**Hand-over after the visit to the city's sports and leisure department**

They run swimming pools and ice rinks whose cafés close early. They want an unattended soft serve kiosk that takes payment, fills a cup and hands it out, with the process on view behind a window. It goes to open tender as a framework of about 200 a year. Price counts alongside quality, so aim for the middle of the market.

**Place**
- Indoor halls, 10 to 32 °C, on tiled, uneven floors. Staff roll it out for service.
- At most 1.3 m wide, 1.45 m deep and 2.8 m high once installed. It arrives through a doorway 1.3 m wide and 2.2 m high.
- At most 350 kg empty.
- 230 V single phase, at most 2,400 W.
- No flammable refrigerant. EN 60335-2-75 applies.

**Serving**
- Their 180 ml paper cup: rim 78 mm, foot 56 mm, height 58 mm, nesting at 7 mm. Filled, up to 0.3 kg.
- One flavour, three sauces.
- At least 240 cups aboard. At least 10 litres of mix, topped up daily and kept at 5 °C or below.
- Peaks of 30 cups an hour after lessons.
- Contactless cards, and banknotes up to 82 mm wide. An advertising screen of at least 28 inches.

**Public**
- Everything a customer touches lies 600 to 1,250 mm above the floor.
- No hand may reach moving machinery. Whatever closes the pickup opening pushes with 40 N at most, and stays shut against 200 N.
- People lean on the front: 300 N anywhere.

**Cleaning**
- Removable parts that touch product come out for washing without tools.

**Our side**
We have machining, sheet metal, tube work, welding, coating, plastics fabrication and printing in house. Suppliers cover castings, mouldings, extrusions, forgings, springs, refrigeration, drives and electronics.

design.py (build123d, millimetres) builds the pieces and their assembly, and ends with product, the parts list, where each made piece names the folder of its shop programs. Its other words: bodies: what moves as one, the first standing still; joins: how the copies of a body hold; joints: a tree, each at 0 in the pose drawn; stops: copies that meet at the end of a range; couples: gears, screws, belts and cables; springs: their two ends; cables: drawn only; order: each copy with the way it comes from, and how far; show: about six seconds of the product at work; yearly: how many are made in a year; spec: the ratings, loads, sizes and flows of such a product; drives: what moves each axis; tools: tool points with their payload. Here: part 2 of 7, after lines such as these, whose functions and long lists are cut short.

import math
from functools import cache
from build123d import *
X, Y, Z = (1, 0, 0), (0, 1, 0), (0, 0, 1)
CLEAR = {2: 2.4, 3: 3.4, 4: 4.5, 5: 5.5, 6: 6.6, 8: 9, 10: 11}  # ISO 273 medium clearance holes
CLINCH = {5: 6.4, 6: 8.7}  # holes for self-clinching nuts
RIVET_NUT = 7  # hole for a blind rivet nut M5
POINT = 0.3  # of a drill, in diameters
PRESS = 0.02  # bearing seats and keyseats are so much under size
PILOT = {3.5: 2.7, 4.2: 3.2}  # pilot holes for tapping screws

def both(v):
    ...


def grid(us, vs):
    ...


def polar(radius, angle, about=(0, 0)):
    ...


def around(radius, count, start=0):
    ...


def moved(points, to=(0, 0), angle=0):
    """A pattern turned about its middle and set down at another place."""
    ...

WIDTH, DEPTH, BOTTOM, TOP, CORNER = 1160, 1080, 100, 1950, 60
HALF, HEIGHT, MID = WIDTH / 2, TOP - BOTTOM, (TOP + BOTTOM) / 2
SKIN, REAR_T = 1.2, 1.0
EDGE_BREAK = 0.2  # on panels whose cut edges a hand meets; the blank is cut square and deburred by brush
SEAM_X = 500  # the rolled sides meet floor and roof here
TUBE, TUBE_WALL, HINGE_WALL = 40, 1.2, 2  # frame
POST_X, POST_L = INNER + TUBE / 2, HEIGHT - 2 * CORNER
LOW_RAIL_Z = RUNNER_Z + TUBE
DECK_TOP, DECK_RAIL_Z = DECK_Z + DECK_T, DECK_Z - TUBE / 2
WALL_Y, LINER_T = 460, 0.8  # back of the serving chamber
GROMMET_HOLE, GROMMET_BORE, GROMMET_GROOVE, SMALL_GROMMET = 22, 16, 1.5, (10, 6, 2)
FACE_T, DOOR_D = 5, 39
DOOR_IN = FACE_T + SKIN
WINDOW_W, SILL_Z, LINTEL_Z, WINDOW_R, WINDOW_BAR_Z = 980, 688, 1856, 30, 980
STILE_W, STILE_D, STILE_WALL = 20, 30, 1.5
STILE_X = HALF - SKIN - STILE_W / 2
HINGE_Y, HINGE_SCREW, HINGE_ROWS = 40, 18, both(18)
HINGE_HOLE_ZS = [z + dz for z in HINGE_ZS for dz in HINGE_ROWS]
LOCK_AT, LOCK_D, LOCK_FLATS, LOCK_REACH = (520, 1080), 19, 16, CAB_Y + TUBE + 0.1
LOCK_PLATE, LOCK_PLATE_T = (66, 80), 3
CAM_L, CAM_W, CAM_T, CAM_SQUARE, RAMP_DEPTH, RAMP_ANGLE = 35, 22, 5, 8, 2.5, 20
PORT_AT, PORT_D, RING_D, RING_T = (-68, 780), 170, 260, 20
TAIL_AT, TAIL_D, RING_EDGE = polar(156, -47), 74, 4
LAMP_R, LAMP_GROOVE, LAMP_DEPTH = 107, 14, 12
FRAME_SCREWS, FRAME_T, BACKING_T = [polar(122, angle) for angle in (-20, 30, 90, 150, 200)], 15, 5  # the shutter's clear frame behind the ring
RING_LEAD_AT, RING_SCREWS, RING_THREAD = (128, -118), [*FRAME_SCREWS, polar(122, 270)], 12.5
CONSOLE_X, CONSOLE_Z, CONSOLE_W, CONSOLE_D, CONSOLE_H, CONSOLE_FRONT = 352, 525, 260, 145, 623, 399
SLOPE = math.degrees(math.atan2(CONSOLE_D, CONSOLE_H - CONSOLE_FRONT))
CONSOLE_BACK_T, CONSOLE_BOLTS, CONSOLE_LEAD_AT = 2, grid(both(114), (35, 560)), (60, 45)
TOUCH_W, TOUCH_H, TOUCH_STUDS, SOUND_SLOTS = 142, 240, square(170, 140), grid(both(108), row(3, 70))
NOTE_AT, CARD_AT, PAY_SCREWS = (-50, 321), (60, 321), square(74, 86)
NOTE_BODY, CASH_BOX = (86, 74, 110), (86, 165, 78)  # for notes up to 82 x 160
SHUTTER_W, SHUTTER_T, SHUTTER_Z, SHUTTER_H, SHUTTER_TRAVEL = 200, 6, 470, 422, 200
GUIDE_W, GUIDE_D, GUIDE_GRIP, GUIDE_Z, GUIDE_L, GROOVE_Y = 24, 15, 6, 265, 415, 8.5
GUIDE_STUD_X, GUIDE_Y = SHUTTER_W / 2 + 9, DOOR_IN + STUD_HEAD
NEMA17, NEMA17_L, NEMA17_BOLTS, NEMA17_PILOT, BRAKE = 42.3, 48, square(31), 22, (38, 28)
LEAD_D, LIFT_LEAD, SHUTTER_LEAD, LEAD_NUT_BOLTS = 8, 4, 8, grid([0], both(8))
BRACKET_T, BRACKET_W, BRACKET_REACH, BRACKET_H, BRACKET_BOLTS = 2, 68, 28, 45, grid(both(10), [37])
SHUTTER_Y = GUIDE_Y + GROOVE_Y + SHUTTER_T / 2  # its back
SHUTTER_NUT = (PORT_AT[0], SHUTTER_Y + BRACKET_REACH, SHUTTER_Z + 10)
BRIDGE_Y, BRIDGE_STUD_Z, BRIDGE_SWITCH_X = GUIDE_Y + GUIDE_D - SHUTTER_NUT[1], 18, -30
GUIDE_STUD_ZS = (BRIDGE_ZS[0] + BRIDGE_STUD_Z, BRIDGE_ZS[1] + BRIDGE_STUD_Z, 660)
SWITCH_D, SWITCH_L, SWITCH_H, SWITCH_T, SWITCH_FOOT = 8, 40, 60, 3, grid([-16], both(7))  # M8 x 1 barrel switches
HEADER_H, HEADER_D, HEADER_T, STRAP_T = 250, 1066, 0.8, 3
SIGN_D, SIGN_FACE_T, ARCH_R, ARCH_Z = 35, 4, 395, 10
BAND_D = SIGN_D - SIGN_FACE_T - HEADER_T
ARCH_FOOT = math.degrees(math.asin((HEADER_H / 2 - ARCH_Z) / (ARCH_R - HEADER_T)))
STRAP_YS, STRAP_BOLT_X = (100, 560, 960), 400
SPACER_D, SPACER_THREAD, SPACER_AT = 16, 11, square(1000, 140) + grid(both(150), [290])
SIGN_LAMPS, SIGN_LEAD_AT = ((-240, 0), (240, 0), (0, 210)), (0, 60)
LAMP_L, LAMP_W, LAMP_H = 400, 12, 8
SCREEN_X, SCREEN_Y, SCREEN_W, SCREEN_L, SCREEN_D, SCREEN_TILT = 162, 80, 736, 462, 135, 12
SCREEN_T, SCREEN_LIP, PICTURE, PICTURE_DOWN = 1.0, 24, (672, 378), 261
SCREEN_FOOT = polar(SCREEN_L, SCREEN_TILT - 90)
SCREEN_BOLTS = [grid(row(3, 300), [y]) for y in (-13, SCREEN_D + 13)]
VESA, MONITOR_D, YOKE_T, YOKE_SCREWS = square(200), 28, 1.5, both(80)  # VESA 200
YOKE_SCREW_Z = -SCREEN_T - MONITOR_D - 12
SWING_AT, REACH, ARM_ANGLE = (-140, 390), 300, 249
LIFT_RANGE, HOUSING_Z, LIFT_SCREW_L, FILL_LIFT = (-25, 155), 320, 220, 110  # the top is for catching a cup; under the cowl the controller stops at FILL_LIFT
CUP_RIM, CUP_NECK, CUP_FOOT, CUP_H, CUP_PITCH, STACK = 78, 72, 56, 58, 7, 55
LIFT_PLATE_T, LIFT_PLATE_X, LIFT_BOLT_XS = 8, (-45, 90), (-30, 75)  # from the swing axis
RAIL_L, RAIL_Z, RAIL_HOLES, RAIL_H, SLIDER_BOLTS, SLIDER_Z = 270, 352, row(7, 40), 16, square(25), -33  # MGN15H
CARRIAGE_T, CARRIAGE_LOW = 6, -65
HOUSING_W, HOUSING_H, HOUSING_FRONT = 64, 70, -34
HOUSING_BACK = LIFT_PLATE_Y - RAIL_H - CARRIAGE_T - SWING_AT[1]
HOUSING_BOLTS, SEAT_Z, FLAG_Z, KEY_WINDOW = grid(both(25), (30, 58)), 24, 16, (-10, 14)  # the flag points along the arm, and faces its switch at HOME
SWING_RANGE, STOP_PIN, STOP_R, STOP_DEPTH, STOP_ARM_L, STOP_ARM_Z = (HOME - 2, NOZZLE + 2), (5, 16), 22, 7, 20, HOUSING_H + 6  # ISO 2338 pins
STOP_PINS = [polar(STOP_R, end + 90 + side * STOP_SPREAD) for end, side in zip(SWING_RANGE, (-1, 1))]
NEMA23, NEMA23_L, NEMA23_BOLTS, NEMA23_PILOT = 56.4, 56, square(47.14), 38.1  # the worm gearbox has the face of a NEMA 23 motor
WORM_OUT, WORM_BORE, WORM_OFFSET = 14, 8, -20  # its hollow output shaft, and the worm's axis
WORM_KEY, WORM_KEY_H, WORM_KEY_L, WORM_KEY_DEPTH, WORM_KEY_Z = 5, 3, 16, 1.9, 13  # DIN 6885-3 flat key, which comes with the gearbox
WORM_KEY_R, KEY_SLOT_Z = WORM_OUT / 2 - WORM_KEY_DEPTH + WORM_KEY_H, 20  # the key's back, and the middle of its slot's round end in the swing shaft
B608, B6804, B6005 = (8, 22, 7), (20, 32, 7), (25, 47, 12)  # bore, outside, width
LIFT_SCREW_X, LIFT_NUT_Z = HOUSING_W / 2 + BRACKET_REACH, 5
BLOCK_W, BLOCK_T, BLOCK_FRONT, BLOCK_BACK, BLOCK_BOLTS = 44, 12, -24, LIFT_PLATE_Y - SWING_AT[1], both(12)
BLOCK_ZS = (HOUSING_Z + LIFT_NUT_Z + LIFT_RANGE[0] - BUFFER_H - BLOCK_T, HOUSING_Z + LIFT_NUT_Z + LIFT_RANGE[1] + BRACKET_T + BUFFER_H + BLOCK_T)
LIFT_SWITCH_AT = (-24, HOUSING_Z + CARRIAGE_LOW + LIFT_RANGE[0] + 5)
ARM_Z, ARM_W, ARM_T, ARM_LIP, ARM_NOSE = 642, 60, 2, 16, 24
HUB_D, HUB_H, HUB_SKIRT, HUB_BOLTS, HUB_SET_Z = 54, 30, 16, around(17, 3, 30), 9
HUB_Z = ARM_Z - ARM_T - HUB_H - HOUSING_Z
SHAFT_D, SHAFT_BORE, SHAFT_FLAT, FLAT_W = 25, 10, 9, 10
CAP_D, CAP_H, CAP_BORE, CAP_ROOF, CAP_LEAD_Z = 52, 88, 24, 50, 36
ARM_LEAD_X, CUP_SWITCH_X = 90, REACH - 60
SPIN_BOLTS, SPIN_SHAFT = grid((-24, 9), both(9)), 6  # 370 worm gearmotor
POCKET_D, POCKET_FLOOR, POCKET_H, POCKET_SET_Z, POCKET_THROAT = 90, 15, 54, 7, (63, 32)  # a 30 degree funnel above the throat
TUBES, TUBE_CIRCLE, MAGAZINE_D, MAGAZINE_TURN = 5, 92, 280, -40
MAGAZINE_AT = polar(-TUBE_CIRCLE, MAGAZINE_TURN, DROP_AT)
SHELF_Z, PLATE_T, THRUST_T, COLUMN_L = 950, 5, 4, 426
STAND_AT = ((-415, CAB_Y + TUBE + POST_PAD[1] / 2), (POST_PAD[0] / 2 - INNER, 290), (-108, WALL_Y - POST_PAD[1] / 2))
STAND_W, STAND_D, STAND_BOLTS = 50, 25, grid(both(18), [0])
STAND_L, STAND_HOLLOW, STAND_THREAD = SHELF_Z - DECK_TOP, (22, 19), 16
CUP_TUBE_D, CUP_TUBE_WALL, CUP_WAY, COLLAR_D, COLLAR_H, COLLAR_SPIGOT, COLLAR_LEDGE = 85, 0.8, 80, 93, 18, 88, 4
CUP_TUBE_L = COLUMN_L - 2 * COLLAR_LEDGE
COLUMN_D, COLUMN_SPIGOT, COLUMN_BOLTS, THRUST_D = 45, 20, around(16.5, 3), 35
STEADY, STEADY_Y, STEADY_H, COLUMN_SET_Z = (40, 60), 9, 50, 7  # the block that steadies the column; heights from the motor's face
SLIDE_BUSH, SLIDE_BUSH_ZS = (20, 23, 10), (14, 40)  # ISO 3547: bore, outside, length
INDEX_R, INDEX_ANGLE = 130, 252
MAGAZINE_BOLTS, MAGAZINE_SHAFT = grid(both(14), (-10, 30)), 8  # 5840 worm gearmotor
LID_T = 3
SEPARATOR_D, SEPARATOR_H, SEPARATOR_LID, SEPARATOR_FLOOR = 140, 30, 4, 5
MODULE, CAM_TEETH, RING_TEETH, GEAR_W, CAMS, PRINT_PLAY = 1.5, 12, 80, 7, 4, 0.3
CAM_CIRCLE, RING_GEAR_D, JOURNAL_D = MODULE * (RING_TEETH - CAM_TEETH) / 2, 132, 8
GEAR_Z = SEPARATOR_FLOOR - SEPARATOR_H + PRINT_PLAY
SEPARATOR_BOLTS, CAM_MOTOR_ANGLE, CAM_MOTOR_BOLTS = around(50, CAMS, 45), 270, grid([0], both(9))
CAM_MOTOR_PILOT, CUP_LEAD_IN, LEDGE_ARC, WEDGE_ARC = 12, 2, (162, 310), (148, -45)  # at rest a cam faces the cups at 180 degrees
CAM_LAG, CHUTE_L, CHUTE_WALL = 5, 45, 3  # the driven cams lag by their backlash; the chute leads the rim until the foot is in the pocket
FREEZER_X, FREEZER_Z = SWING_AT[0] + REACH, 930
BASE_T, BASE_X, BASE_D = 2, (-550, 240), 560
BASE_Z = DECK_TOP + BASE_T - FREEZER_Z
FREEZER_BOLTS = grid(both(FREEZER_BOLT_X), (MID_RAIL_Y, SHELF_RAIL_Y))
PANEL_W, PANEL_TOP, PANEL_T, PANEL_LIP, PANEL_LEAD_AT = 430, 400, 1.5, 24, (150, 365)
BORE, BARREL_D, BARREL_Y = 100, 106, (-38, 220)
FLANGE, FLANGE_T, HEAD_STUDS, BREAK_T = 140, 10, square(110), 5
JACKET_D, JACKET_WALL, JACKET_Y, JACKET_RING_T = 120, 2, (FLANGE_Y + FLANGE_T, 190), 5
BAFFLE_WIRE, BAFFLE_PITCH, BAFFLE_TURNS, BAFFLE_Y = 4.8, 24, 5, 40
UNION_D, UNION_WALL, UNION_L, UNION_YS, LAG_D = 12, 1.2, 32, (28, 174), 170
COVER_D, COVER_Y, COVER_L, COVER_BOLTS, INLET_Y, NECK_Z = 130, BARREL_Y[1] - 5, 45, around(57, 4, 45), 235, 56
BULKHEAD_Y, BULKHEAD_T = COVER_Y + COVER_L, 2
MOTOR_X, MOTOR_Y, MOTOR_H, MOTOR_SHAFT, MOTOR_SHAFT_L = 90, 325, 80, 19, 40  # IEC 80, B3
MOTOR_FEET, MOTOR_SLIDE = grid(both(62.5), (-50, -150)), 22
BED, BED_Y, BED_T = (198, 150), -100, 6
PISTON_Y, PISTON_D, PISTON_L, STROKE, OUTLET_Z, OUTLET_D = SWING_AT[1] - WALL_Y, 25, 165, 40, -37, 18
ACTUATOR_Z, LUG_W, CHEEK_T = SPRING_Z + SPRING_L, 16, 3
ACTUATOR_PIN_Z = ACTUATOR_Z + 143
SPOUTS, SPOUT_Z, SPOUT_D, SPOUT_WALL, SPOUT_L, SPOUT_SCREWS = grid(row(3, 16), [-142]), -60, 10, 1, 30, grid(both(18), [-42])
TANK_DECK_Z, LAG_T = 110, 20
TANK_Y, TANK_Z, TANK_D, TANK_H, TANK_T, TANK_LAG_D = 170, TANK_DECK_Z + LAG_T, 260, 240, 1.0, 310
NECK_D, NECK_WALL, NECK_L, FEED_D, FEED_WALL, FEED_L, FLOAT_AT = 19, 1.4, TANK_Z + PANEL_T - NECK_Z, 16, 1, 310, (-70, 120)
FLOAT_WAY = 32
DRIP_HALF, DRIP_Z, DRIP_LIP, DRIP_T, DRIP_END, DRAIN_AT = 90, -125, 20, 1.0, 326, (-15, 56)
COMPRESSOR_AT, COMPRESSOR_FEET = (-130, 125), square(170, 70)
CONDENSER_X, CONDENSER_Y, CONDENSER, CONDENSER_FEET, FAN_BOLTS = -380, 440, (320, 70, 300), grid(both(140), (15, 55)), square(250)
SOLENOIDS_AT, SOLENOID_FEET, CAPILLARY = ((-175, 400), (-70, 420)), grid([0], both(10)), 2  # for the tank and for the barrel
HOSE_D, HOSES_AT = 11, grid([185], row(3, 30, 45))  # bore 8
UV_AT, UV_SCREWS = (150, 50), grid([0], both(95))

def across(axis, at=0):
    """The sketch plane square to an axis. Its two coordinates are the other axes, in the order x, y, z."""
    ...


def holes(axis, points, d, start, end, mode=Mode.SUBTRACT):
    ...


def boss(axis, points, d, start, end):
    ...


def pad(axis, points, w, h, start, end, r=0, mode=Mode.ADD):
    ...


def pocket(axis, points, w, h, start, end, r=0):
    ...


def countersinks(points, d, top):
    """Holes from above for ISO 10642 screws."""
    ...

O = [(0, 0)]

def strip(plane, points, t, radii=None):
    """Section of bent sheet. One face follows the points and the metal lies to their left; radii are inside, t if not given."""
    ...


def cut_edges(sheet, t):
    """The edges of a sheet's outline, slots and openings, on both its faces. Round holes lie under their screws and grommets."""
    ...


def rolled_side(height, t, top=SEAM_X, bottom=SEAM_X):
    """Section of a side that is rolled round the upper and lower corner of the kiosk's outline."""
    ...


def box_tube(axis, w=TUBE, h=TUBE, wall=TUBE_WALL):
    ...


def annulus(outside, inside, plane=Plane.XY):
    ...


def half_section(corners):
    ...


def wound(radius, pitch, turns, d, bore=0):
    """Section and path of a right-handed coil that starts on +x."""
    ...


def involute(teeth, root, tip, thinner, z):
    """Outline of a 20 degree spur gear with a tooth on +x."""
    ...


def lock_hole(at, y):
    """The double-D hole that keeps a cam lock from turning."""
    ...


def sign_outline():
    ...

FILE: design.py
def make_window_bar():
    """Backs the window's pane when someone leans on it."""
    with BuildPart() as bar:
        extrude(box_tube("x", STILE_D, STILE_W, STILE_WALL), amount=WINDOW_W / 2, both=True)
    return bar.part


def make_lock_plate():
    """Leads the lock's load into the stile. Its origin is on the lock's axis."""
    with BuildPart() as plate:
        pad("y", [(STILE_X - STILE_W / 2 - LOCK_PLATE[0] / 2 - LOCK_AT[0], 0)], *LOCK_PLATE, 0, LOCK_PLATE_T, 3)
        extrude(lock_hole((0, 0), 0), amount=LOCK_PLATE_T, dir=Y, mode=Mode.SUBTRACT)
    return plate.part


def make_lock_rim(deburred=True):
    with BuildPart() as rim:
        extrude(rolled_side(HEIGHT, SKIN), amount=DOOR_D - DOOR_IN, dir=Y)
        if deburred:
            chamfer(cut_edges(rim.part, SKIN), EDGE_BREAK)
    return rim.part


def make_hinge_rim(deburred=True):
    with BuildPart() as rim:
        extrude(rolled_side(HEIGHT, SKIN), amount=DOOR_D - DOOR_IN, dir=Y)
        holes("x", grid([HINGE_Y - HINGE_SCREW - DOOR_IN], HINGE_HOLE_ZS), RIVET_NUT + 4, HALF - SKIN, HALF)
        if deburred:
            chamfer(cut_edges(rim.part, SKIN), EDGE_BREAK)
    return rim.part


def make_end_rim(deburred=True):
    with BuildPart() as rim:
        with BuildSketch():
            Rectangle(2 * SEAM_X, DOOR_D - DOOR_IN, align=(Align.CENTER, Align.MIN))
        extrude(amount=SKIN)
        if deburred:
            chamfer(cut_edges(rim.part, SKIN), EDGE_BREAK)
    return rim.part


def make_reveal():
    """Half of the band that lines the window."""
    path = [(0, 0), (WINDOW_W / 2, 0), (WINDOW_W / 2, SILL_Z + WINDOW_R - LINTEL_Z)]
    with BuildPart() as reveal:
        extrude(strip(across("y"), path, SKIN, [WINDOW_R]), amount=(DOOR_D - DOOR_IN) / 2, both=True)
    return reveal.part


def make_lock_stile():
    with BuildPart() as stile:
        extrude(box_tube("z", STILE_W, STILE_D, STILE_WALL), amount=POST_L / 2, both=True)
    return stile.part


def make_hinge_stile():
    with BuildPart() as stile:
        extrude(box_tube("z", STILE_W, STILE_D, HINGE_WALL), amount=POST_L / 2, both=True)
        holes("x", grid([HINGE_Y - HINGE_SCREW - DOOR_IN - STILE_D / 2], HINGE_HOLE_ZS), RIVET_NUT, -STILE_W, 0)
    return stile.part


RAMP_EDGES = [((2 * CAM_L, -0.4), (-CAM_L, 26.6)), ((-CAM_L, -26.6), (2 * CAM_L, 0.4))]


def make_lock_cam(ramps=True):
    """A ramp on each edge draws the door onto its gasket."""
    with BuildPart() as cam:
        with BuildSketch():
            with Locations(((CAM_L - CAM_W / 2) / 2, 0)):
                SlotOverall(CAM_L + CAM_W / 2, CAM_W)
            Rectangle(CAM_SQUARE + 0.2, CAM_SQUARE + 0.2, mode=Mode.SUBTRACT)
        extrude(amount=-CAM_T)
        for start, end in RAMP_EDGES if ramps else []:
            along = Vector(end) - Vector(start)
            with BuildSketch(Plane((*start, 0), Vector(Z).cross(along), along)):
                Polygon((0, 0), (0, -RAMP_DEPTH), (RAMP_DEPTH / math.tan(math.radians(RAMP_ANGLE)), 0), align=None)
            extrude(amount=along.length, dir=along, mode=Mode.SUBTRACT)
    return cam.part


def port_ring_outline():
    with BuildSketch() as outline:
        Circle(RING_D / 2)
        with Locations(TAIL_AT):
            Circle(TAIL_D / 2)
        fillet(outline.vertices().filter_by(lambda v: abs(math.dist((v.X, v.Y), TAIL_AT) - TAIL_D / 2) + abs(math.hypot(v.X, v.Y) - RING_D / 2) < 0.01), 8)
        Circle(PORT_D / 2, mode=Mode.SUBTRACT)
    return outline.sketch


LEAD_CHANNEL = (polar(LAMP_R, math.degrees(math.atan2(RING_LEAD_AT[1], RING_LEAD_AT[0])) - 3), RING_LEAD_AT)


def make_port_ring():
    with BuildPart() as ring:
        extrude(port_ring_outline(), amount=RING_T)
        fillet(ring.faces().sort_by(Axis.Z)[-1].edges(), RING_EDGE)
        extrude(annulus(2 * LAMP_R + LAMP_GROOVE, 2 * LAMP_R - LAMP_GROOVE), amount=LAMP_DEPTH, mode=Mode.SUBTRACT)
        with BuildSketch():
            SlotArc(Edge.make_line(*LEAD_CHANNEL), 10)  # for the lamp's lead
        extrude(amount=LAMP_DEPTH, mode=Mode.SUBTRACT)
        holes("z", RING_SCREWS, 4, 0, RING_THREAD)
    return ring.part


SHUTTER_HOLES = moved(BRACKET_BOLTS, (0, SHUTTER_NUT[2] - SHUTTER_Z))


def make_shutter():
    with BuildPart() as shutter:
        with BuildSketch() as outline:
            Rectangle(SHUTTER_W, SHUTTER_H - SHUTTER_W / 2, align=(Align.CENTER, Align.MIN))
            fillet(outline.vertices().group_by(Axis.Y)[0], 6)
            with Locations((0, SHUTTER_H - SHUTTER_W / 2)):
                Circle(SHUTTER_W / 2)
        extrude(amount=SHUTTER_T)
        holes("z", SHUTTER_HOLES, CLEAR[4], 0, SHUTTER_T)
    return shutter.part


FRAME_FOOT, FRAME_FLOOR = SILL_Z + 0.5 - PORT_AT[1], SHUTTER_Y - SHUTTER_T - 0.3 - FACE_T
FRAME_WAY, FRAME_CROWN = SHUTTER_W + 0.8, SHUTTER_Z + SHUTTER_H - SHUTTER_W / 2 - PORT_AT[1]


def port_frame_outline():
    with BuildSketch() as outline:
        Circle(RING_D / 2)
        with Locations((0, FRAME_FOOT)):
            Rectangle(RING_D, RING_D, align=(Align.CENTER, Align.MAX), mode=Mode.SUBTRACT)
        Circle(PORT_D / 2, mode=Mode.SUBTRACT)
    return outline.sketch


def make_port_frame():
    """Closes the gap between the door's face and the shutter to 0.3, and holds the shutter's sides and top."""
    with BuildPart() as frame:
        extrude(port_frame_outline(), amount=FRAME_T)
        with BuildSketch(across("z", FRAME_FLOOR)):
            with Locations((0, FRAME_CROWN - RING_D / 2)):
                SlotCenterToCenter(RING_D, FRAME_WAY, rotation=90)
        extrude(amount=FRAME_T, mode=Mode.SUBTRACT)
        holes("z", FRAME_SCREWS, CLEAR[4], 0, FRAME_T)
    return frame.part


def make_port_backing():
    """Bears a push on the shutter all round the port."""
    with BuildPart() as backing:
        extrude(port_frame_outline(), amount=BACKING_T)
        holes("z", FRAME_SCREWS, CLEAR[4], 0, BACKING_T)
    return backing.part


GROOVE_W = SHUTTER_T + 0.6
GUIDE_SECTION = [(0, 0), (GUIDE_W, 0), (GUIDE_W, GUIDE_D), (0, GUIDE_D), (0, GROOVE_Y + GROOVE_W / 2), (GUIDE_GRIP + 0.3, GROOVE_Y + GROOVE_W / 2),
                 (GUIDE_GRIP + 0.3, GROOVE_Y - GROOVE_W / 2), (0, GROOVE_Y - GROOVE_W / 2)]
GUIDE_X = SHUTTER_W / 2 - GUIDE_GRIP
GUIDE_HOLES = sorted({side * (z - GUIDE_Z - GUIDE_L / 2) for z in GUIDE_STUD_ZS for side in (-1, 1)})


def make_shutter_guide():
    """Drilled alike from both ends, so that one piece serves left and right."""
    with BuildPart() as guide:
        with BuildSketch():
            Polygon(*GUIDE_SECTION, align=None)
        extrude(amount=GUIDE_L / 2, both=True)
        holes("y", grid([GUIDE_STUD_X - GUIDE_X], GUIDE_HOLES), CLEAR[5], 0, GUIDE_D)
    return guide.part


def make_shutter_bridge():
    """The lower one carries the motor, and each has a buffer and a switch for its end of the stroke."""
    t, half = BRACKET_T, GUIDE_X + GUIDE_W
    with BuildPart() as bridge:
        extrude(strip(across("x"), [(BRIDGE_Y, BRIDGE_STUD_Z + 9), (BRIDGE_Y, 0), (24, 0)], t), amount=half, both=True)
        pocket("z", [(0, BRIDGE_Y)], BRACKET_W + 12, 4 * t + 1, 0, BRIDGE_STUD_Z + 9)
        holes("y", grid(both(GUIDE_STUD_X), [BRIDGE_STUD_Z]), CLEAR[5], BRIDGE_Y, BRIDGE_Y + t)
        holes("z", O, NEMA17_PILOT + 0.4, 0, t)
        holes("z", NEMA17_BOLTS, CLEAR[3], 0, t)
        holes("z", [(BRIDGE_SWITCH_X, 0)], SWITCH_D + 0.3, 0, t)
    return bridge.part


def make_nut_bracket():
    with BuildPart() as bracket:
        extrude(strip(across("x"), [(-BRACKET_REACH, BRACKET_H), (-BRACKET_REACH, 0), (16, 0)], BRACKET_T), amount=BRACKET_W / 2, both=True)
        holes("y", BRACKET_BOLTS, CLEAR[4], -BRACKET_REACH, BRACKET_T - BRACKET_REACH)
        holes("z", O, 10.4, 0, BRACKET_T)
        holes("z", LEAD_NUT_BOLTS, 3.2, 0, BRACKET_T)
    return bracket.part


# ---------------------------------------------------------------- console, with its origin under the middle of its back
SLOPE_PLANE = Plane((0, -CONSOLE_D / 2, (CONSOLE_H + CONSOLE_FRONT) / 2), X, (0, *polar(1, 180 - SLOPE)))


def make_console_shell(deburred=True):
    path = [polar(-2 * SKIN, 90 - SLOPE, (0, CONSOLE_H)), (-CONSOLE_D, CONSOLE_FRONT), (-CONSOLE_D, 0), (0, 0)]
    with BuildPart() as shell:
        extrude(strip(across("x"), path, SKIN), amount=CONSOLE_W / 2, both=True)
        with BuildSketch(SLOPE_PLANE):
            RectangleRounded(TOUCH_W, TOUCH_H, 2)
            with Locations(*SOUND_SLOTS):
                SlotOverall(20, 2.5)
        extrude(amount=-SKIN, mode=Mode.SUBTRACT)
        pocket("y", [NOTE_AT], NOTE_BODY[0] + 1, NOTE_BODY[1] + 1, -CONSOLE_D, SKIN - CONSOLE_D, 2)
        holes("y", [CARD_AT], GROMMET_HOLE, -CONSOLE_D, SKIN - CONSOLE_D)
        holes("y", moved(PAY_SCREWS, NOTE_AT) + moved(PAY_SCREWS, CARD_AT), CLEAR[3], -CONSOLE_D, SKIN - CONSOLE_D)
        if deburred:
            chamfer(cut_edges(shell.part, SKIN), EDGE_BREAK)
    return shell.part


def make_console_cheek():
    drop = SKIN / math.sin(math.radians(SLOPE))
    knee = CONSOLE_FRONT - SKIN * math.tan(math.radians(SLOPE / 2))
    with BuildPart() as cheek:
        with BuildSketch(across("x")) as outline:
            Polygon((0, SKIN), (0, CONSOLE_H - drop), (SKIN - CONSOLE_D, knee), (SKIN - CONSOLE_D, SKIN), align=None)
            fillet(outline.vertices().group_by(Axis.X)[0], SKIN)
        extrude(amount=SKIN / 2, both=True)
    return cheek.part


def make_console_back():
    with BuildPart() as back:
        with BuildSketch(across("y")):
            with Locations((0, SKIN)):
                Rectangle(CONSOLE_W - 2 * SKIN, CONSOLE_H - 10, align=(Align.CENTER, Align.MIN))
            with Locations((0, 30)):
                RectangleRounded(CONSOLE_W - 58, CONSOLE_H, 10, align=(Align.CENTER, Align.MIN), mode=Mode.SUBTRACT)
        extrude(amount=CONSOLE_BACK_T)
        holes("y", CONSOLE_BOLTS, CLINCH[6], -CONSOLE_BACK_T, 0)
    return back.part


# ---------------------------------------------------------------- header
def make_header_side(deburred=True):
    with BuildPart() as side:
        extrude(rolled_side(HEADER_H, HEADER_T), amount=HEADER_D - SIGN_D, dir=Y)
        if deburred:
            chamfer(cut_edges(side.part, HEADER_T), EDGE_BREAK)
    return side.part


def make_header_top(deburred=True):
    with BuildPart() as top:
        with BuildSketch():
            Rectangle(2 * SEAM_X, HEADER_D - SIGN_D, align=(Align.CENTER, Align.MIN))
        extrude(amount=-HEADER_T)
        if deburred:
            chamfer(cut_edges(top.part, HEADER_T), EDGE_BREAK)
    return top.part


def make_header_rear():
    with BuildPart() as rear:
        with BuildSketch(across("y")):
            RectangleRounded(WIDTH - 2 * HEADER_T, HEADER_H - 2 * HEADER_T, CORNER - HEADER_T)
        extrude(amount=HEADER_T)
    return rear.part


def make_header_strap():
    with BuildPart() as strap:
        with BuildSketch():
            RectangleRounded(2 * (HALF - CORNER) - 4, 30, 3)
        extrude(amount=STRAP_T)
        holes("z", grid(both(STRAP_BOLT_X), [0]), CLINCH[6], 0, STRAP_T)
    return strap.part


def make_sign_back(deburred=True):
    with BuildPart() as back:
        extrude(sign_outline(), amount=HEADER_T)
        holes("y", SPACER_AT, 5, -HEADER_T, 0)
        holes("y", [SIGN_LEAD_AT], GROMMET_HOLE, -HEADER_T, 0)
        if deburred:
            chamfer(cut_edges(back.part, HEADER_T), EDGE_BREAK)
    return back.part


def make_sign_band():
    with BuildPart() as band:
        extrude(rolled_side(HEADER_H, HEADER_T, polar(ARCH_R, ARCH_FOOT)[0] - 6, 0), amount=BAND_D / 2, both=True)
    return band.part


def make_sign_arch():
    with BuildPart() as arch:
        with BuildSketch(Plane(origin=(0, 0, 0), x_dir=polar(1, ARCH_FOOT) + (0,), z_dir=(*polar(1, ARCH_FOOT - 90), 0))):
            with Locations((ARCH_R, 0)):
                Rectangle(HEADER_T, BAND_D, align=(Align.MAX, Align.CENTER))
        revolve(axis=Axis.Z, revolution_arc=180 - 2 * ARCH_FOOT)
    return arch.part


def make_sign_face():
    with BuildPart() as face:
        extrude(sign_outline(), amount=SIGN_FACE_T, dir=Y)
    return face.part


def make_sign_spacer():
    with BuildPart() as spacer:
        boss("z", O, SPACER_D, 0, BAND_D)
        holes("z", O, 4, 0, SPACER_THREAD)
    return spacer.part


# ---------------------------------------------------------------- screen housing, with its origin at the top of its face
PICTURE_PLANE = Plane((0, *polar(PICTURE_DOWN, SCREEN_TILT - 90)), X, (0, *polar(1, 180 + SCREEN_TILT)))
YOKE_HOLES = [tuple(PICTURE_PLANE.from_local_coords((0, v, YOKE_SCREW_Z)))[1:] for v in YOKE_SCREWS]


def make_screen_bezel():
    lip = polar(SCREEN_T / math.cos(math.radians(SCREEN_TILT)), SCREEN_TILT - 90)
    with BuildPart() as bezel:
        extrude(strip(across("x"), [(-SCREEN_LIP, lip[1]), lip, SCREEN_FOOT, (SCREEN_D, SCREEN_FOOT[1])], SCREEN_T), amount=SCREEN_W / 2, both=True)
        with BuildSketch(PICTURE_PLANE):
            RectangleRounded(*PICTURE, 2)
        extrude(amount=-SCREEN_T, mode=Mode.SUBTRACT)
        holes("z", SCREEN_BOLTS[0], 7.5, -SCREEN_T, 0)
    return bezel.part


def make_screen_back():
    with BuildPart() as back:
        extrude(strip(across("x"), [(SCREEN_D, SCREEN_FOOT[1] + SCREEN_T), (SCREEN_D, -SCREEN_T), (SCREEN_D + SCREEN_LIP, -SCREEN_T)], SCREEN_T), amount=SCREEN_W / 2, both=True)
        holes("z", SCREEN_BOLTS[1], 7.5, -SCREEN_T, 0)
        holes("y", [(-LAMP_L / 2 - 30, SCREEN_FOOT[1] + 60)], GROMMET_HOLE, SCREEN_D - SCREEN_T, SCREEN_D)
    return back.part


def make_screen_cheek():
    front = lambda z: (SCREEN_T / math.cos(math.radians(SCREEN_TILT)) - z * math.tan(math.radians(SCREEN_TILT)), z)
    low, back = SCREEN_FOOT[1] + SCREEN_T, SCREEN_D - SCREEN_T
    with BuildPart() as cheek:
        with BuildSketch(across("x")) as outline:
            Polygon(front(0), front(low), (back, low), (back, 0), align=None)
            fillet(outline.vertices().sort_by_distance(front(low))[0], SCREEN_T)
        extrude(amount=SCREEN_T / 2, both=True)
        holes("x", YOKE_HOLES, 5, -SCREEN_T, SCREEN_T)
    return cheek.part


def make_screen_yoke():
    half, web = SCREEN_W / 2 - SCREEN_T - 0.2, -SCREEN_T - MONITOR_D
    with BuildPart() as yoke:
        extrude(strip(across("y"), [(half, web - 20), (half, web), (-half, web), (-half, web - 20)], YOKE_T), amount=112, both=True)
        pocket("z", [(-240, 0), (0, 0), (240, 0)], 170, 150, web - YOKE_T, web, 15)
        holes("z", VESA, CLEAR[6], web - YOKE_T, web)
        holes("x", grid(YOKE_SCREWS, [YOKE_SCREW_Z]), PILOT[4.2], -half, half)
    return yoke.part


# ---------------------------------------------------------------- cup carrier
LIFT_BOLTS = grid(LIFT_BOLT_XS, (LOW_RAIL_Z, DECK_RAIL_Z))
BLOCK_SCREWS = grid([LIFT_SCREW_X + x for x in BLOCK_BOLTS], (BLOCK_ZS[0] + BLOCK_T / 2, BLOCK_ZS[1] - BLOCK_T / 2))


def make_lift_plate():
    here = (0, -HOUSING_Z)
    with BuildPart() as plate:
        with BuildSketch(across("y")):
            with Locations((LIFT_PLATE_X[0], LOW_RAIL_Z - 12 - HOUSING_Z)):
                RectangleRounded(LIFT_PLATE_X[1] - LIFT_PLATE_X[0], DECK_RAIL_Z - LOW_RAIL_Z + 24, 6, align=Align.MIN)
        extrude(amount=LIFT_PLATE_T, dir=Y)
        holes("y", moved(LIFT_BOLTS, here), 6, 0, LIFT_PLATE_T)
        holes("y", moved(BLOCK_SCREWS, here), CLEAR[5], 0, LIFT_PLATE_T)
        holes("y", moved(grid([0], RAIL_HOLES), (0, RAIL_Z - HOUSING_Z)), 3, 0, LIFT_PLATE_T)
        holes("y", moved([LIFT_SWITCH_AT], here), SWITCH_D, 0, LIFT_PLATE_T)
    return plate.part


BLOCK_BORE = 19


def make_lift_block():
    """Its seat takes the motor's pilot below, and the screw's bearing above."""
    with BuildPart() as block:
        with BuildSketch():
            with Locations((0, BLOCK_FRONT)):
                RectangleRounded(BLOCK_W, BLOCK_BACK - BLOCK_FRONT, 3, align=(Align.CENTER, Align.MIN))
        extrude(amount=BLOCK_T)
        holes("z", O, B608[1] - PRESS, 0, B608[2])
        holes("z", O, BLOCK_BORE, 0, BLOCK_T)
        chamfer(block.edges().filter_by(GeomType.CIRCLE).filter_by(lambda e: abs(e.radius - B608[1] / 2) < PRESS).sort_by(Axis.Z)[0], 0.4)
        holes("z", NEMA17_BOLTS, CLEAR[3], 0, BLOCK_T)
        holes("y", grid(BLOCK_BOLTS, [BLOCK_T / 2]), 5, BLOCK_BACK - 14, BLOCK_BACK)
    return block.part


def make_carriage():
    with BuildPart() as carriage:
        with BuildSketch(across("y")):
            with Locations((0, CARRIAGE_LOW)):
                RectangleRounded(HOUSING_W, HOUSING_H - CARRIAGE_LOW, 3, align=(Align.CENTER, Align.MIN))
        extrude(amount=CARRIAGE_T, dir=Y)
        holes("y", moved(SLIDER_BOLTS, (0, SLIDER_Z)), CLEAR[3], 0, CARRIAGE_T)
        holes("y", HOUSING_BOLTS, 5, 0, CARRIAGE_T)
    return carriage.part


HOUSING_BORE = 29


def make_swing_housing():
    seat, width = B6804[1] - PRESS, B6804[2]
    room = [(0, 0), (NEMA23_PILOT + 1, 0), (NEMA23_PILOT, 0.5), (NEMA23_PILOT, SEAT_Z), (seat, SEAT_Z, 0.4), (seat, SEAT_Z + width), (HOUSING_BORE, SEAT_Z + width),
            (HOUSING_BORE, HOUSING_H - width), (seat, HOUSING_H - width), (seat, HOUSING_H - 0.5), (seat + 1, HOUSING_H), (0, HOUSING_H)]
    with BuildPart() as housing:
        with BuildSketch():
            with Locations((0, HOUSING_FRONT)):
                Rectangle(HOUSING_W, HOUSING_BACK - HOUSING_FRONT, align=(Align.CENTER, Align.MIN))
        extrude(amount=HOUSING_H)
        revolve(half_section(room), axis=Axis.Z, mode=Mode.SUBTRACT)
        holes("z", NEMA23_BOLTS, 5, 0, 12)
        holes("y", HOUSING_BOLTS, CLEAR[5], HOUSING_FRONT, HOUSING_BACK)
        holes("x", [(0, FLAG_Z)], SWITCH_D, -HOUSING_W / 2, 0)
        holes("y", [(KEY_WINDOW[0], FLAG_Z)], KEY_WINDOW[1], HOUSING_FRONT, 0)  # the key reaches the collar's set screw here
        holes("z", STOP_PINS, STOP_PIN[0], HOUSING_H - STOP_DEPTH - 1, HOUSING_H)
        holes("x", moved(BRACKET_BOLTS, (0, LIFT_NUT_Z)), 4, HOUSING_W / 2 - 10, HOUSING_W / 2)
    return housing.part


def radial(d, z, angle, start, end):
    """A cross hole from one radius to another."""
    with Locations(Plane((*polar(start, angle), z), z_dir=(*polar(1, angle), 0))):
        Cylinder(d / 2, end - start, align=(Align.CENTER, Align.CENTER, Align.MIN), mode=Mode.SUBTRACT)


SWING_SHAFT = [(SHAFT_BORE, SEAT_Z), (WORM_OUT, SEAT_Z), (WORM_OUT, 6, 0.5), (B6804[0], 6, 0.5), (B6804[0], HOUSING_H), (23.5, HOUSING_H), (23.5, HOUSING_H + 2), (SHAFT_D, HOUSING_H + 3),
               (SHAFT_D, HUB_Z, 0.5), (B6804[0] - 0.04, HUB_Z), (B6804[0] - 0.04, HUB_Z + HUB_H - 1, 0.5), (SHAFT_BORE, HUB_Z + HUB_H - 1, 0.5)]


def make_swing_shaft():
    """The gearbox's key slides into the slot at its foot, and the collar rings the slotted end."""
    with BuildPart() as shaft:
        revolve(half_section(SWING_SHAFT), axis=Axis.Z)
        pocket("y", [(0, HUB_Z + HUB_SET_Z)], SHAFT_D, FLAT_W, SHAFT_FLAT, SHAFT_D)
        with BuildSketch(across("x")):
            SlotCenterToCenter(2 * KEY_SLOT_Z, WORM_KEY, rotation=90)
        extrude(amount=SHAFT_D, mode=Mode.SUBTRACT)
        radial(STOP_PIN[0], STOP_ARM_Z, 90, 0, SHAFT_D)
    return shaft.part


SWING_SPACER = (24, B6804[0] + 0.2, HOUSING_H - SEAT_Z - 2 * B6804[2])


def make_swing_spacer():
    """Backs the upper inner ring while the shaft is pressed in."""
    with BuildPart() as spacer:
        extrude(annulus(*SWING_SPACER[:2]), amount=SWING_SPACER[2])
    return spacer.part


SWING_COLLAR = [(B6804[0] + 0.05, 10, 0.4), (30, 10, 0.5), (30, SEAT_Z - 2, 0.5), (23.5, SEAT_Z - 2), (23.5, SEAT_Z), (B6804[0] + 0.05, SEAT_Z, 0.4)]


def make_swing_collar():
    with BuildPart() as collar:
        revolve(half_section(SWING_COLLAR), axis=Axis.Z)
        radial(5, FLAG_Z, 0, 0, SHAFT_D)
    return collar.part


ARM_HUB = [(B6804[0], 0, 0.5), (HUB_D - 10, 0), (HUB_D - 10, -HUB_SKIRT, 0.5), (HUB_D, -HUB_SKIRT, 0.5), (HUB_D, HUB_H, 1.5), (B6804[0], HUB_H, 0.5)]


def make_arm_hub():
    with BuildPart() as hub:
        revolve(half_section(ARM_HUB), axis=Axis.Z)
        holes("z", HUB_BOLTS, CLEAR[4], 0, HUB_H)
        radial(5, HUB_SET_Z, 90, 0, HUB_D)
    return hub.part


def make_arm():
    half = ARM_W / 2
    with BuildPart() as arm:
        extrude(strip(across("x"), [(half, -ARM_LIP), (half, 0), (-half, 0), (-half, -ARM_LIP)], ARM_T), amount=REACH, dir=X)
        with BuildSketch():
            with Locations((REACH / 2, 0)):
                SlotCenterToCenter(REACH, 2 * ARM_NOSE)
        extrude(amount=-ARM_T)
        holes("z", O, CAP_BORE, -ARM_T, 0)
        holes("z", [(ARM_LEAD_X, 0), (REACH, 0)], SMALL_GROMMET[0], -ARM_T, 0)
        holes("z", HUB_BOLTS + moved(SWITCH_FOOT, (CUP_SWITCH_X, 0)), CLEAR[4], -ARM_T, 0)
        holes("z", moved(SPIN_BOLTS, (REACH, 0)), CLEAR[3], -ARM_T, 0)
    return arm.part


HUB_CAP = [(CAP_BORE, 0, 0.5), (CAP_D, 0, 0.5), (CAP_D, CAP_H, 3), (0, CAP_H), (0, CAP_ROOF), (CAP_BORE, CAP_ROOF)]


def make_hub_cap():
    with BuildPart() as cap:
        revolve(half_section(HUB_CAP), axis=Axis.Z)
        holes("z", HUB_BOLTS, 4, 0, 11)
        radial(9, CAP_LEAD_Z, 0, 0, CAP_D)
    return cap.part


CUP_POCKET = [(SPIN_SHAFT, 3, 0.4), (26, 3, 0.5), (26, POCKET_FLOOR - 4), (POCKET_D, POCKET_FLOOR - 4, 2), (POCKET_D, POCKET_H, 0.5), (POCKET_D - 2, POCKET_H),
              POCKET_THROAT, (CUP_FOOT + 1, POCKET_FLOOR), (SPIN_SHAFT, POCKET_FLOOR)]


def make_cup_pocket():
    with BuildPart() as cup_pocket:
        revolve(half_section(CUP_POCKET), axis=Axis.Z)
        radial(4, POCKET_SET_Z, 0, 0, 14)
    return cup_pocket.part

# ---------------------------------------------------------------- magazine and separator
def make_stand_post():
    with BuildPart() as post:
        with BuildSketch():
            Rectangle(STAND_W, STAND_D)
            Rectangle(*STAND_HOLLOW, mode=Mode.SUBTRACT)
        extrude(amount=STAND_L)
        holes("z", STAND_BOLTS, 5, 0, STAND_THREAD)
        holes("z", STAND_BOLTS, 5, STAND_L - STAND_THREAD, STAND_L)
    return post.part


def make_magazine_shelf():
    stands, drop = moved(STAND_AT, (-MAGAZINE_AT[0], -MAGAZINE_AT[1])), polar(TUBE_CIRCLE, MAGAZINE_TURN)
    with BuildPart() as shelf:
        with BuildSketch():
            Circle(MAGAZINE_D / 2)
            with Locations(drop):
                Circle(SEPARATOR_D / 2)
            with Locations(*stands):
                RectangleRounded(STAND_W + 6, STAND_D + 6, 3)
            SlotArc(Edge.make_line((0, 0), (stands[2][0] - 6, stands[2][1] - 8)), 44)
        extrude(amount=PLATE_T)
        holes("z", [drop], CUP_WAY + 2 * CUP_LEAD_IN, 0, PLATE_T)
        holes("z", O, COLUMN_SPIGOT + 1, 0, PLATE_T)
        holes("z", moved(SEPARATOR_BOLTS, drop, MAGAZINE_TURN), 4, 0, PLATE_T)
        holes("z", [polar(INDEX_R, INDEX_ANGLE + MAGAZINE_TURN)], SWITCH_D, 0, PLATE_T)
        countersinks(moved(MAGAZINE_BOLTS, angle=MAGAZINE_TURN), 4, PLATE_T)
        countersinks([p for at in stands for p in moved(STAND_BOLTS, at)], 5, PLATE_T)
    return shelf.part


def make_magazine_plate():
    with BuildPart() as plate:
        with BuildSketch():
            Circle(MAGAZINE_D / 2)
            with PolarLocations(TUBE_CIRCLE, TUBES):
                Circle(COLLAR_SPIGOT / 2 + 0.15, mode=Mode.SUBTRACT)
            with PolarLocations(INDEX_R, TUBES, 180 / TUBES):
                Circle(5, mode=Mode.SUBTRACT)  # index holes
        extrude(amount=PLATE_T)
        holes("z", O, COLUMN_SPIGOT, 0, PLATE_T)
        countersinks(COLUMN_BOLTS, 4, PLATE_T)
    return plate.part


def make_steady_block():
    """Its two bushes take a push on the magazine, and spare the motor's shaft."""
    with BuildPart() as block:
        pad("z", [(0, STEADY_Y)], *STEADY, 0, STEADY_H)
        holes("z", O, SLIDE_BUSH[1], 0, STEADY_H)
        holes("z", MAGAZINE_BOLTS, CLEAR[4], 0, STEADY_H)
        holes("x", [(0, COLUMN_SET_Z)], 6, -STEADY[0] / 2, 0)  # the key reaches the column's set screw here
    return block.part


MOTOR_FACE = -2 * PLATE_T - THRUST_T - STEADY_H  # from the column's shoulder
COLUMN_FOOT, COLUMN_BORE_Z, COLUMN_TAP_Z, COLUMN_JOURNAL = MOTOR_FACE + 1, MOTOR_FACE + 19, COLUMN_L - 10, COLUMN_SPIGOT - 0.06
COLUMN = [(0, COLUMN_BORE_Z + POINT * MAGAZINE_SHAFT), (MAGAZINE_SHAFT, COLUMN_BORE_Z), (MAGAZINE_SHAFT, COLUMN_FOOT, 0.4), (COLUMN_JOURNAL, COLUMN_FOOT, 0.5), (COLUMN_JOURNAL, 0), (COLUMN_D, 0, 0.5), (COLUMN_D, COLUMN_L, 0.5),
          (COLUMN_JOURNAL, COLUMN_L), (COLUMN_JOURNAL, COLUMN_L + PLATE_T - 0.5, 0.5), (6, COLUMN_L + PLATE_T - 0.5), (6, COLUMN_TAP_Z), (0, COLUMN_TAP_Z)]


def make_column():
    with BuildPart() as column:
        revolve(half_section(COLUMN), axis=Axis.Z)
        holes("z", COLUMN_BOLTS, 4, 0, 10)
        holes("z", COLUMN_BOLTS, 4, COLUMN_L - 10, COLUMN_L)
        radial(5, MOTOR_FACE + COLUMN_SET_Z, 180, 0, COLUMN_D)
    return column.part


TUBE_COLLAR = [(CUP_WAY, 0.3 - PLATE_T, 0.5), (COLLAR_SPIGOT, 0.3 - PLATE_T, 0.5), (COLLAR_SPIGOT, 0), (COLLAR_D, 0), (COLLAR_D, COLLAR_H, 1),
               (CUP_TUBE_D + 0.3, COLLAR_H, 0.6), (CUP_TUBE_D + 0.3, COLLAR_LEDGE), (CUP_TUBE_D - 1.2, COLLAR_LEDGE), (CUP_WAY, COLLAR_LEDGE - 6)]


def make_tube_collar():
    """Its cone begins outside the tube's bore, so that no rim finds a step."""
    with BuildPart() as collar:
        revolve(half_section(TUBE_COLLAR), axis=Axis.Z)
    return collar.part


def make_cup_tube():
    with BuildPart() as tube:
        extrude(annulus(CUP_TUBE_D, CUP_TUBE_D - 2 * CUP_TUBE_WALL), amount=CUP_TUBE_L)
    return tube.part


def make_magazine_lid():
    with BuildPart() as lid:
        extrude(annulus(MAGAZINE_D, CLEAR[6]), amount=LID_T)
    return lid.part


def make_separator_base():
    floor, motor = SEPARATOR_FLOOR - SEPARATOR_H, polar(CAM_CIRCLE, CAM_MOTOR_ANGLE)
    with BuildPart() as base:
        extrude(annulus(SEPARATOR_D, CUP_WAY, across("z", -SEPARATOR_H)), amount=SEPARATOR_H - SEPARATOR_LID)
        chamfer(base.faces().sort_by(Axis.Z)[0].outer_wire().edges(), 3)
        extrude(annulus(CUP_WAY + 2 * CHUTE_WALL, CUP_WAY, across("z", -SEPARATOR_H)), amount=-CHUTE_L)
        pocket("z", [motor], 18, 30, -SEPARATOR_H - CHUTE_L, -SEPARATOR_H)  # the motor fills this gap in the chute
        holes("z", O, RING_GEAR_D + 2 * PRINT_PLAY, floor, 0)
        boss("z", SEPARATOR_BOLTS, 9, floor, -SEPARATOR_LID)
        holes("z", SEPARATOR_BOLTS, CLEAR[4], -SEPARATOR_H, 0)
        holes("z", around(CAM_CIRCLE, CAMS), JOURNAL_D + PRINT_PLAY, -SEPARATOR_H, floor)
        holes("z", [motor], CAM_MOTOR_PILOT + PRINT_PLAY, -SEPARATOR_H, 1.5 - SEPARATOR_H)
        holes("z", moved(CAM_MOTOR_BOLTS, motor, CAM_MOTOR_ANGLE), CLEAR[2], -SEPARATOR_H, floor)
        holes("z", moved(CAM_MOTOR_BOLTS, motor, CAM_MOTOR_ANGLE), 4.4, floor - 2.2, floor)
    return base.part


def make_separator_lid():
    with BuildPart() as lid:
        extrude(annulus(SEPARATOR_D, CUP_WAY), amount=-SEPARATOR_LID)
        chamfer(lid.faces().sort_by(Axis.Z)[-1].inner_wires()[0].edges(), CUP_LEAD_IN)
        boss("z", around(RING_GEAR_D / 2 - 3.5, CAMS, 45), 7, GEAR_Z + GEAR_W + PRINT_PLAY, -SEPARATOR_LID)  # pegs keep the ring gear down
        holes("z", SEPARATOR_BOLTS, CLEAR[4], -SEPARATOR_LID, 0)
        holes("z", around(CAM_CIRCLE, CAMS), JOURNAL_D + PRINT_PLAY, -SEPARATOR_LID, 0)
    return lid.part


def make_ring_gear():
    pitch = MODULE * RING_TEETH / 2
    with BuildPart() as ring:
        with BuildSketch(across("z", GEAR_Z)):
            Circle(RING_GEAR_D / 2)
        extrude(amount=GEAR_W)
        extrude(involute(RING_TEETH, pitch - 0.6 * MODULE, pitch + 1.25 * MODULE, -0.12, GEAR_Z), amount=GEAR_W, dir=Z, mode=Mode.SUBTRACT)
    return ring.part


def make_separator_cam(longer=0):
    """The lowest rim lies on the ledge. As the cam turns, the wedge takes the next rim, the ledge lets go, and the helix pushes the lowest cup off."""
    pitch, core, lip = MODULE * CAM_TEETH / 2, 11, 14.5
    low = GEAR_Z + GEAR_W + 3 * PRINT_PLAY
    ledge, wedge_top, steps, start = low + 2.4, low + 2.1 + CUP_PITCH, 14, LEDGE_ARC[0] - longer
    with BuildPart() as cam:
        extrude(involute(CAM_TEETH, pitch - 1.25 * MODULE, pitch + MODULE, 0.12, GEAR_Z), amount=low - GEAR_Z, dir=Z)
        boss("z", O, 2 * core, low, -SEPARATOR_LID - PRINT_PLAY)
        boss("z", O, JOURNAL_D, 1.8 - SEPARATOR_H, -0.5)
        with BuildSketch(Plane((0, 0, low), (*polar(1, start), 0), (*polar(1, start - 90), 0))):
            Polygon((core - 1, 0), (lip, 0), (lip, ledge - low), (core - 1, ledge - low), align=None)
        revolve(axis=Axis.Z, revolution_arc=LEDGE_ARC[1] - start)
        for k in range(steps + 1):
            angle, under = WEDGE_ARC[0] + (WEDGE_ARC[1] - WEDGE_ARC[0]) * k / steps, wedge_top - 1.8 - (wedge_top - 2.2 - low) * k / steps
            top = wedge_top if k else wedge_top - 0.9  # its nose slips between two rims
            with BuildSketch(Plane((0, 0, 0), (*polar(1, angle), 0), (*polar(1, angle - 90), 0))):
                Polygon((core - 1, under), (lip, under), (lip, top), (core - 1, top), align=None)
        loft()
        with BuildSketch(across("z", -SEPARATOR_H)):
            Circle(2.1)
            with Locations((1.6, 0)):
                Rectangle(2, 5, align=(Align.MIN, Align.CENTER), mode=Mode.SUBTRACT)  # for the motor's flatted shaft
        extrude(amount=13, mode=Mode.SUBTRACT)
    return cam.part


def make_leading_cam():
    """Sits on the motor. Its ledge is longer by the others' lag, so that all four let go together."""
    return make_separator_cam(CAM_LAG)


# ---------------------------------------------------------------- freezer
BASE_NUTS = moved(FREEZER_BOLTS, (-FREEZER_X, -WALL_Y))
MOTOR_BOLTS, SOLENOID_BOLTS = moved(MOTOR_FEET, (MOTOR_X, MOTOR_Y)), [p for at in SOLENOIDS_AT for p in moved(SOLENOID_FEET, at)]
COMPRESSOR_BOLTS, CONDENSER_BOLTS = moved(COMPRESSOR_FEET, COMPRESSOR_AT), moved(CONDENSER_FEET, (CONDENSER_X, CONDENSER_Y))


def make_freezer_base():
    with BuildPart() as base:
        extrude(strip(across("y"), [(BASE_X[0], 22), (BASE_X[0], -BASE_T), (BASE_X[1], -BASE_T), (BASE_X[1], 22)], BASE_T), amount=BASE_D, dir=Y)
        holes("z", BASE_NUTS, CLINCH[6], -BASE_T, 0)
        holes("z", COMPRESSOR_BOLTS, CLEAR[6], -BASE_T, 0)
        holes("z", CONDENSER_BOLTS, CLEAR[5], -BASE_T, 0)
        holes("z", SOLENOID_BOLTS, CLEAR[4], -BASE_T, 0)
        holes("z", [DRAIN_AT], GROMMET_HOLE, -BASE_T, 0)
        with BuildSketch():
            with Locations(*MOTOR_BOLTS):
                SlotCenterToCenter(2 * MOTOR_SLIDE, CLEAR[8])
            with Locations((-400, 280), (80, 460)):
                RectangleRounded(220, 130, 20)
        extrude(amount=-BASE_T, mode=Mode.SUBTRACT)
    return base.part


def make_motor_bed():
    """Bears the belt's pull. The motor slides sideways on it to tension the belt."""
    with BuildPart() as bed:
        with BuildSketch():
            with Locations((0, BED_Y)):
                RectangleRounded(*BED, 6)
            with Locations(*MOTOR_FEET):
                SlotCenterToCenter(2 * MOTOR_SLIDE, CLEAR[8], mode=Mode.SUBTRACT)
        extrude(amount=BED_T)
    return bed.part


def make_freezer_front():
    half, t = PANEL_W / 2, PANEL_T
    with BuildPart() as front:
        extrude(strip(across("z", BASE_Z), [(-half, PANEL_LIP), (-half, 0), (half, 0), (half, PANEL_LIP)], t), amount=PANEL_TOP - 2 * t - 1 - BASE_Z, dir=Z)
        extrude(strip(across("x"), [(PANEL_LIP, PANEL_TOP), (0, PANEL_TOP), (0, 0)], t), amount=half - 2 * t - 1, both=True)
        holes("y", O, BARREL_D + 1, 0, t)
        holes("y", HEAD_STUDS, CLEAR[8], 0, t)
        holes("y", moved(UV_SCREWS, UV_AT), PILOT[3.5], 0, t)
        holes("y", HOSES_AT + [PANEL_LEAD_AT], GROMMET_HOLE, 0, t)
    return front.part


def make_bulkhead():
    half, t = PANEL_W / 2 - 12, BULKHEAD_T
    with BuildPart() as bulkhead:
        extrude(strip(across("z", BASE_Z), [(-half, PANEL_LIP), (-half, 0), (half, 0), (half, PANEL_LIP)], t), amount=TANK_DECK_Z - PANEL_T - BASE_Z, dir=Z)
        pocket("y", [(MOTOR_X, BASE_Z)], BED[0] + 4, 440, 0, t, 20)
        pocket("y", [(-100, -235)], 140, 180, 0, t, 20)
        pocket("y", [(0, DRIP_Z + DRIP_LIP / 2 + 1)], 2 * DRIP_HALF + 0.4, DRIP_LIP + 2, 0, t)
        holes("y", O, B6005[1] + 1, 0, t)
        holes("y", COVER_BOLTS, 7.5, 0, t)
    return bulkhead.part


def make_tank_deck():
    half, t = PANEL_W / 2 - 4, PANEL_T
    with BuildPart() as deck:
        extrude(strip(across("y", t), [(half, -20), (half, 0), (-half, 0), (-half, -20)], t), amount=TANK_Y + TANK_D / 2, dir=Y)
        holes("z", [(0, INLET_Y)], NECK_D + 6, -t, 0)
        holes("z", [FLOAT_AT], FLOAT_WAY, -t, 0)
    return deck.part


def make_drip_tray():
    """Lies under the barrel and the seal's weep hole, and drains to the waste bin. Its two corners are welded shut."""
    half, t = DRIP_HALF, DRIP_T
    with BuildPart() as tray:
        extrude(strip(across("y", PANEL_T), [(-half, DRIP_LIP), (-half, 0), (half, 0), (half, DRIP_LIP)], t), amount=DRIP_END - 2 * t - 1 - PANEL_T, dir=Y)
        extrude(strip(across("x"), [(PANEL_T, 0), (DRIP_END, 0), (DRIP_END, DRIP_LIP)], t), amount=half - 2 * t - 1, both=True)
        holes("z", [DRAIN_AT], SPOUT_D + 0.2, 0, t)
    return tray.part


def make_actuator_cheek():
    nose = PISTON_Y - 12
    with BuildPart() as cheek:
        with BuildSketch(across("x")) as outline:
            Polygon((0, ACTUATOR_Z - 40), (0, PANEL_TOP - 25), (-16, PANEL_TOP - 25), (nose, ACTUATOR_PIN_Z + 12), (nose, ACTUATOR_PIN_Z - 11), (-46, ACTUATOR_PIN_Z - 11), (-16, ACTUATOR_Z - 40), align=None)
            fillet(outline.vertices().filter_by(lambda v: v.X < -1), 4)
        extrude(amount=CHEEK_T / 2, both=True)
        holes("x", [(PISTON_Y, ACTUATOR_PIN_Z)], 6.3, -CHEEK_T, CHEEK_T)
    return cheek.part


# Round pieces on the cylinder's axis are drawn along z, which then points to the back.
BARREL = [(BORE, BARREL_Y[0], 0.5), (BARREL_D, BARREL_Y[0], 0.5), (BARREL_D, BARREL_Y[1], 0.5), (BORE, BARREL_Y[1], 0.3)]


def make_barrel():
    with BuildPart() as barrel:
        revolve(half_section(BARREL), axis=Axis.Z)
    return barrel.part


def make_barrel_flange():
    with BuildPart() as flange:
        with BuildSketch():
            RectangleRounded(FLANGE, FLANGE, 12)
            Circle(BARREL_D / 2 + 0.15, mode=Mode.SUBTRACT)
        extrude(amount=FLANGE_T)
        holes("z", HEAD_STUDS, 8, 0, FLANGE_T)
    return flange.part


def make_thermal_break():
    """Keeps the flange's cold from the front panel."""
    with BuildPart() as plate:
        pad("z", O, FLANGE, FLANGE, 0, BREAK_T, 12)
        holes("z", O, BARREL_D + 1, 0, BREAK_T)
        holes("z", HEAD_STUDS, CLEAR[8], 0, BREAK_T)
    return plate.part


BAFFLE_R = (BARREL_D + BAFFLE_WIRE) / 2 + 0.05


def make_baffle():
    """Leads the refrigerant round the barrel."""
    with BuildPart() as baffle:
        sweep(*wound(BAFFLE_R, BAFFLE_PITCH, BAFFLE_TURNS, BAFFLE_WIRE), is_frenet=True)
    return baffle.part


def make_jacket():
    with BuildPart() as jacket:
        extrude(annulus(JACKET_D, JACKET_D - 2 * JACKET_WALL, across("z", JACKET_Y[0])), amount=JACKET_Y[1] - JACKET_Y[0])
        holes("x", grid([0], UNION_YS), UNION_D + 0.1, -JACKET_D, 0)
    return jacket.part


def make_jacket_ring():
    with BuildPart() as ring:
        extrude(annulus(JACKET_D, BARREL_D + 0.3), amount=JACKET_RING_T)
    return ring.part


def make_union():
    with BuildPart() as union:
        extrude(annulus(UNION_D, UNION_D - 2 * UNION_WALL), amount=UNION_L)
    return union.part


PLUG_D = 9.5
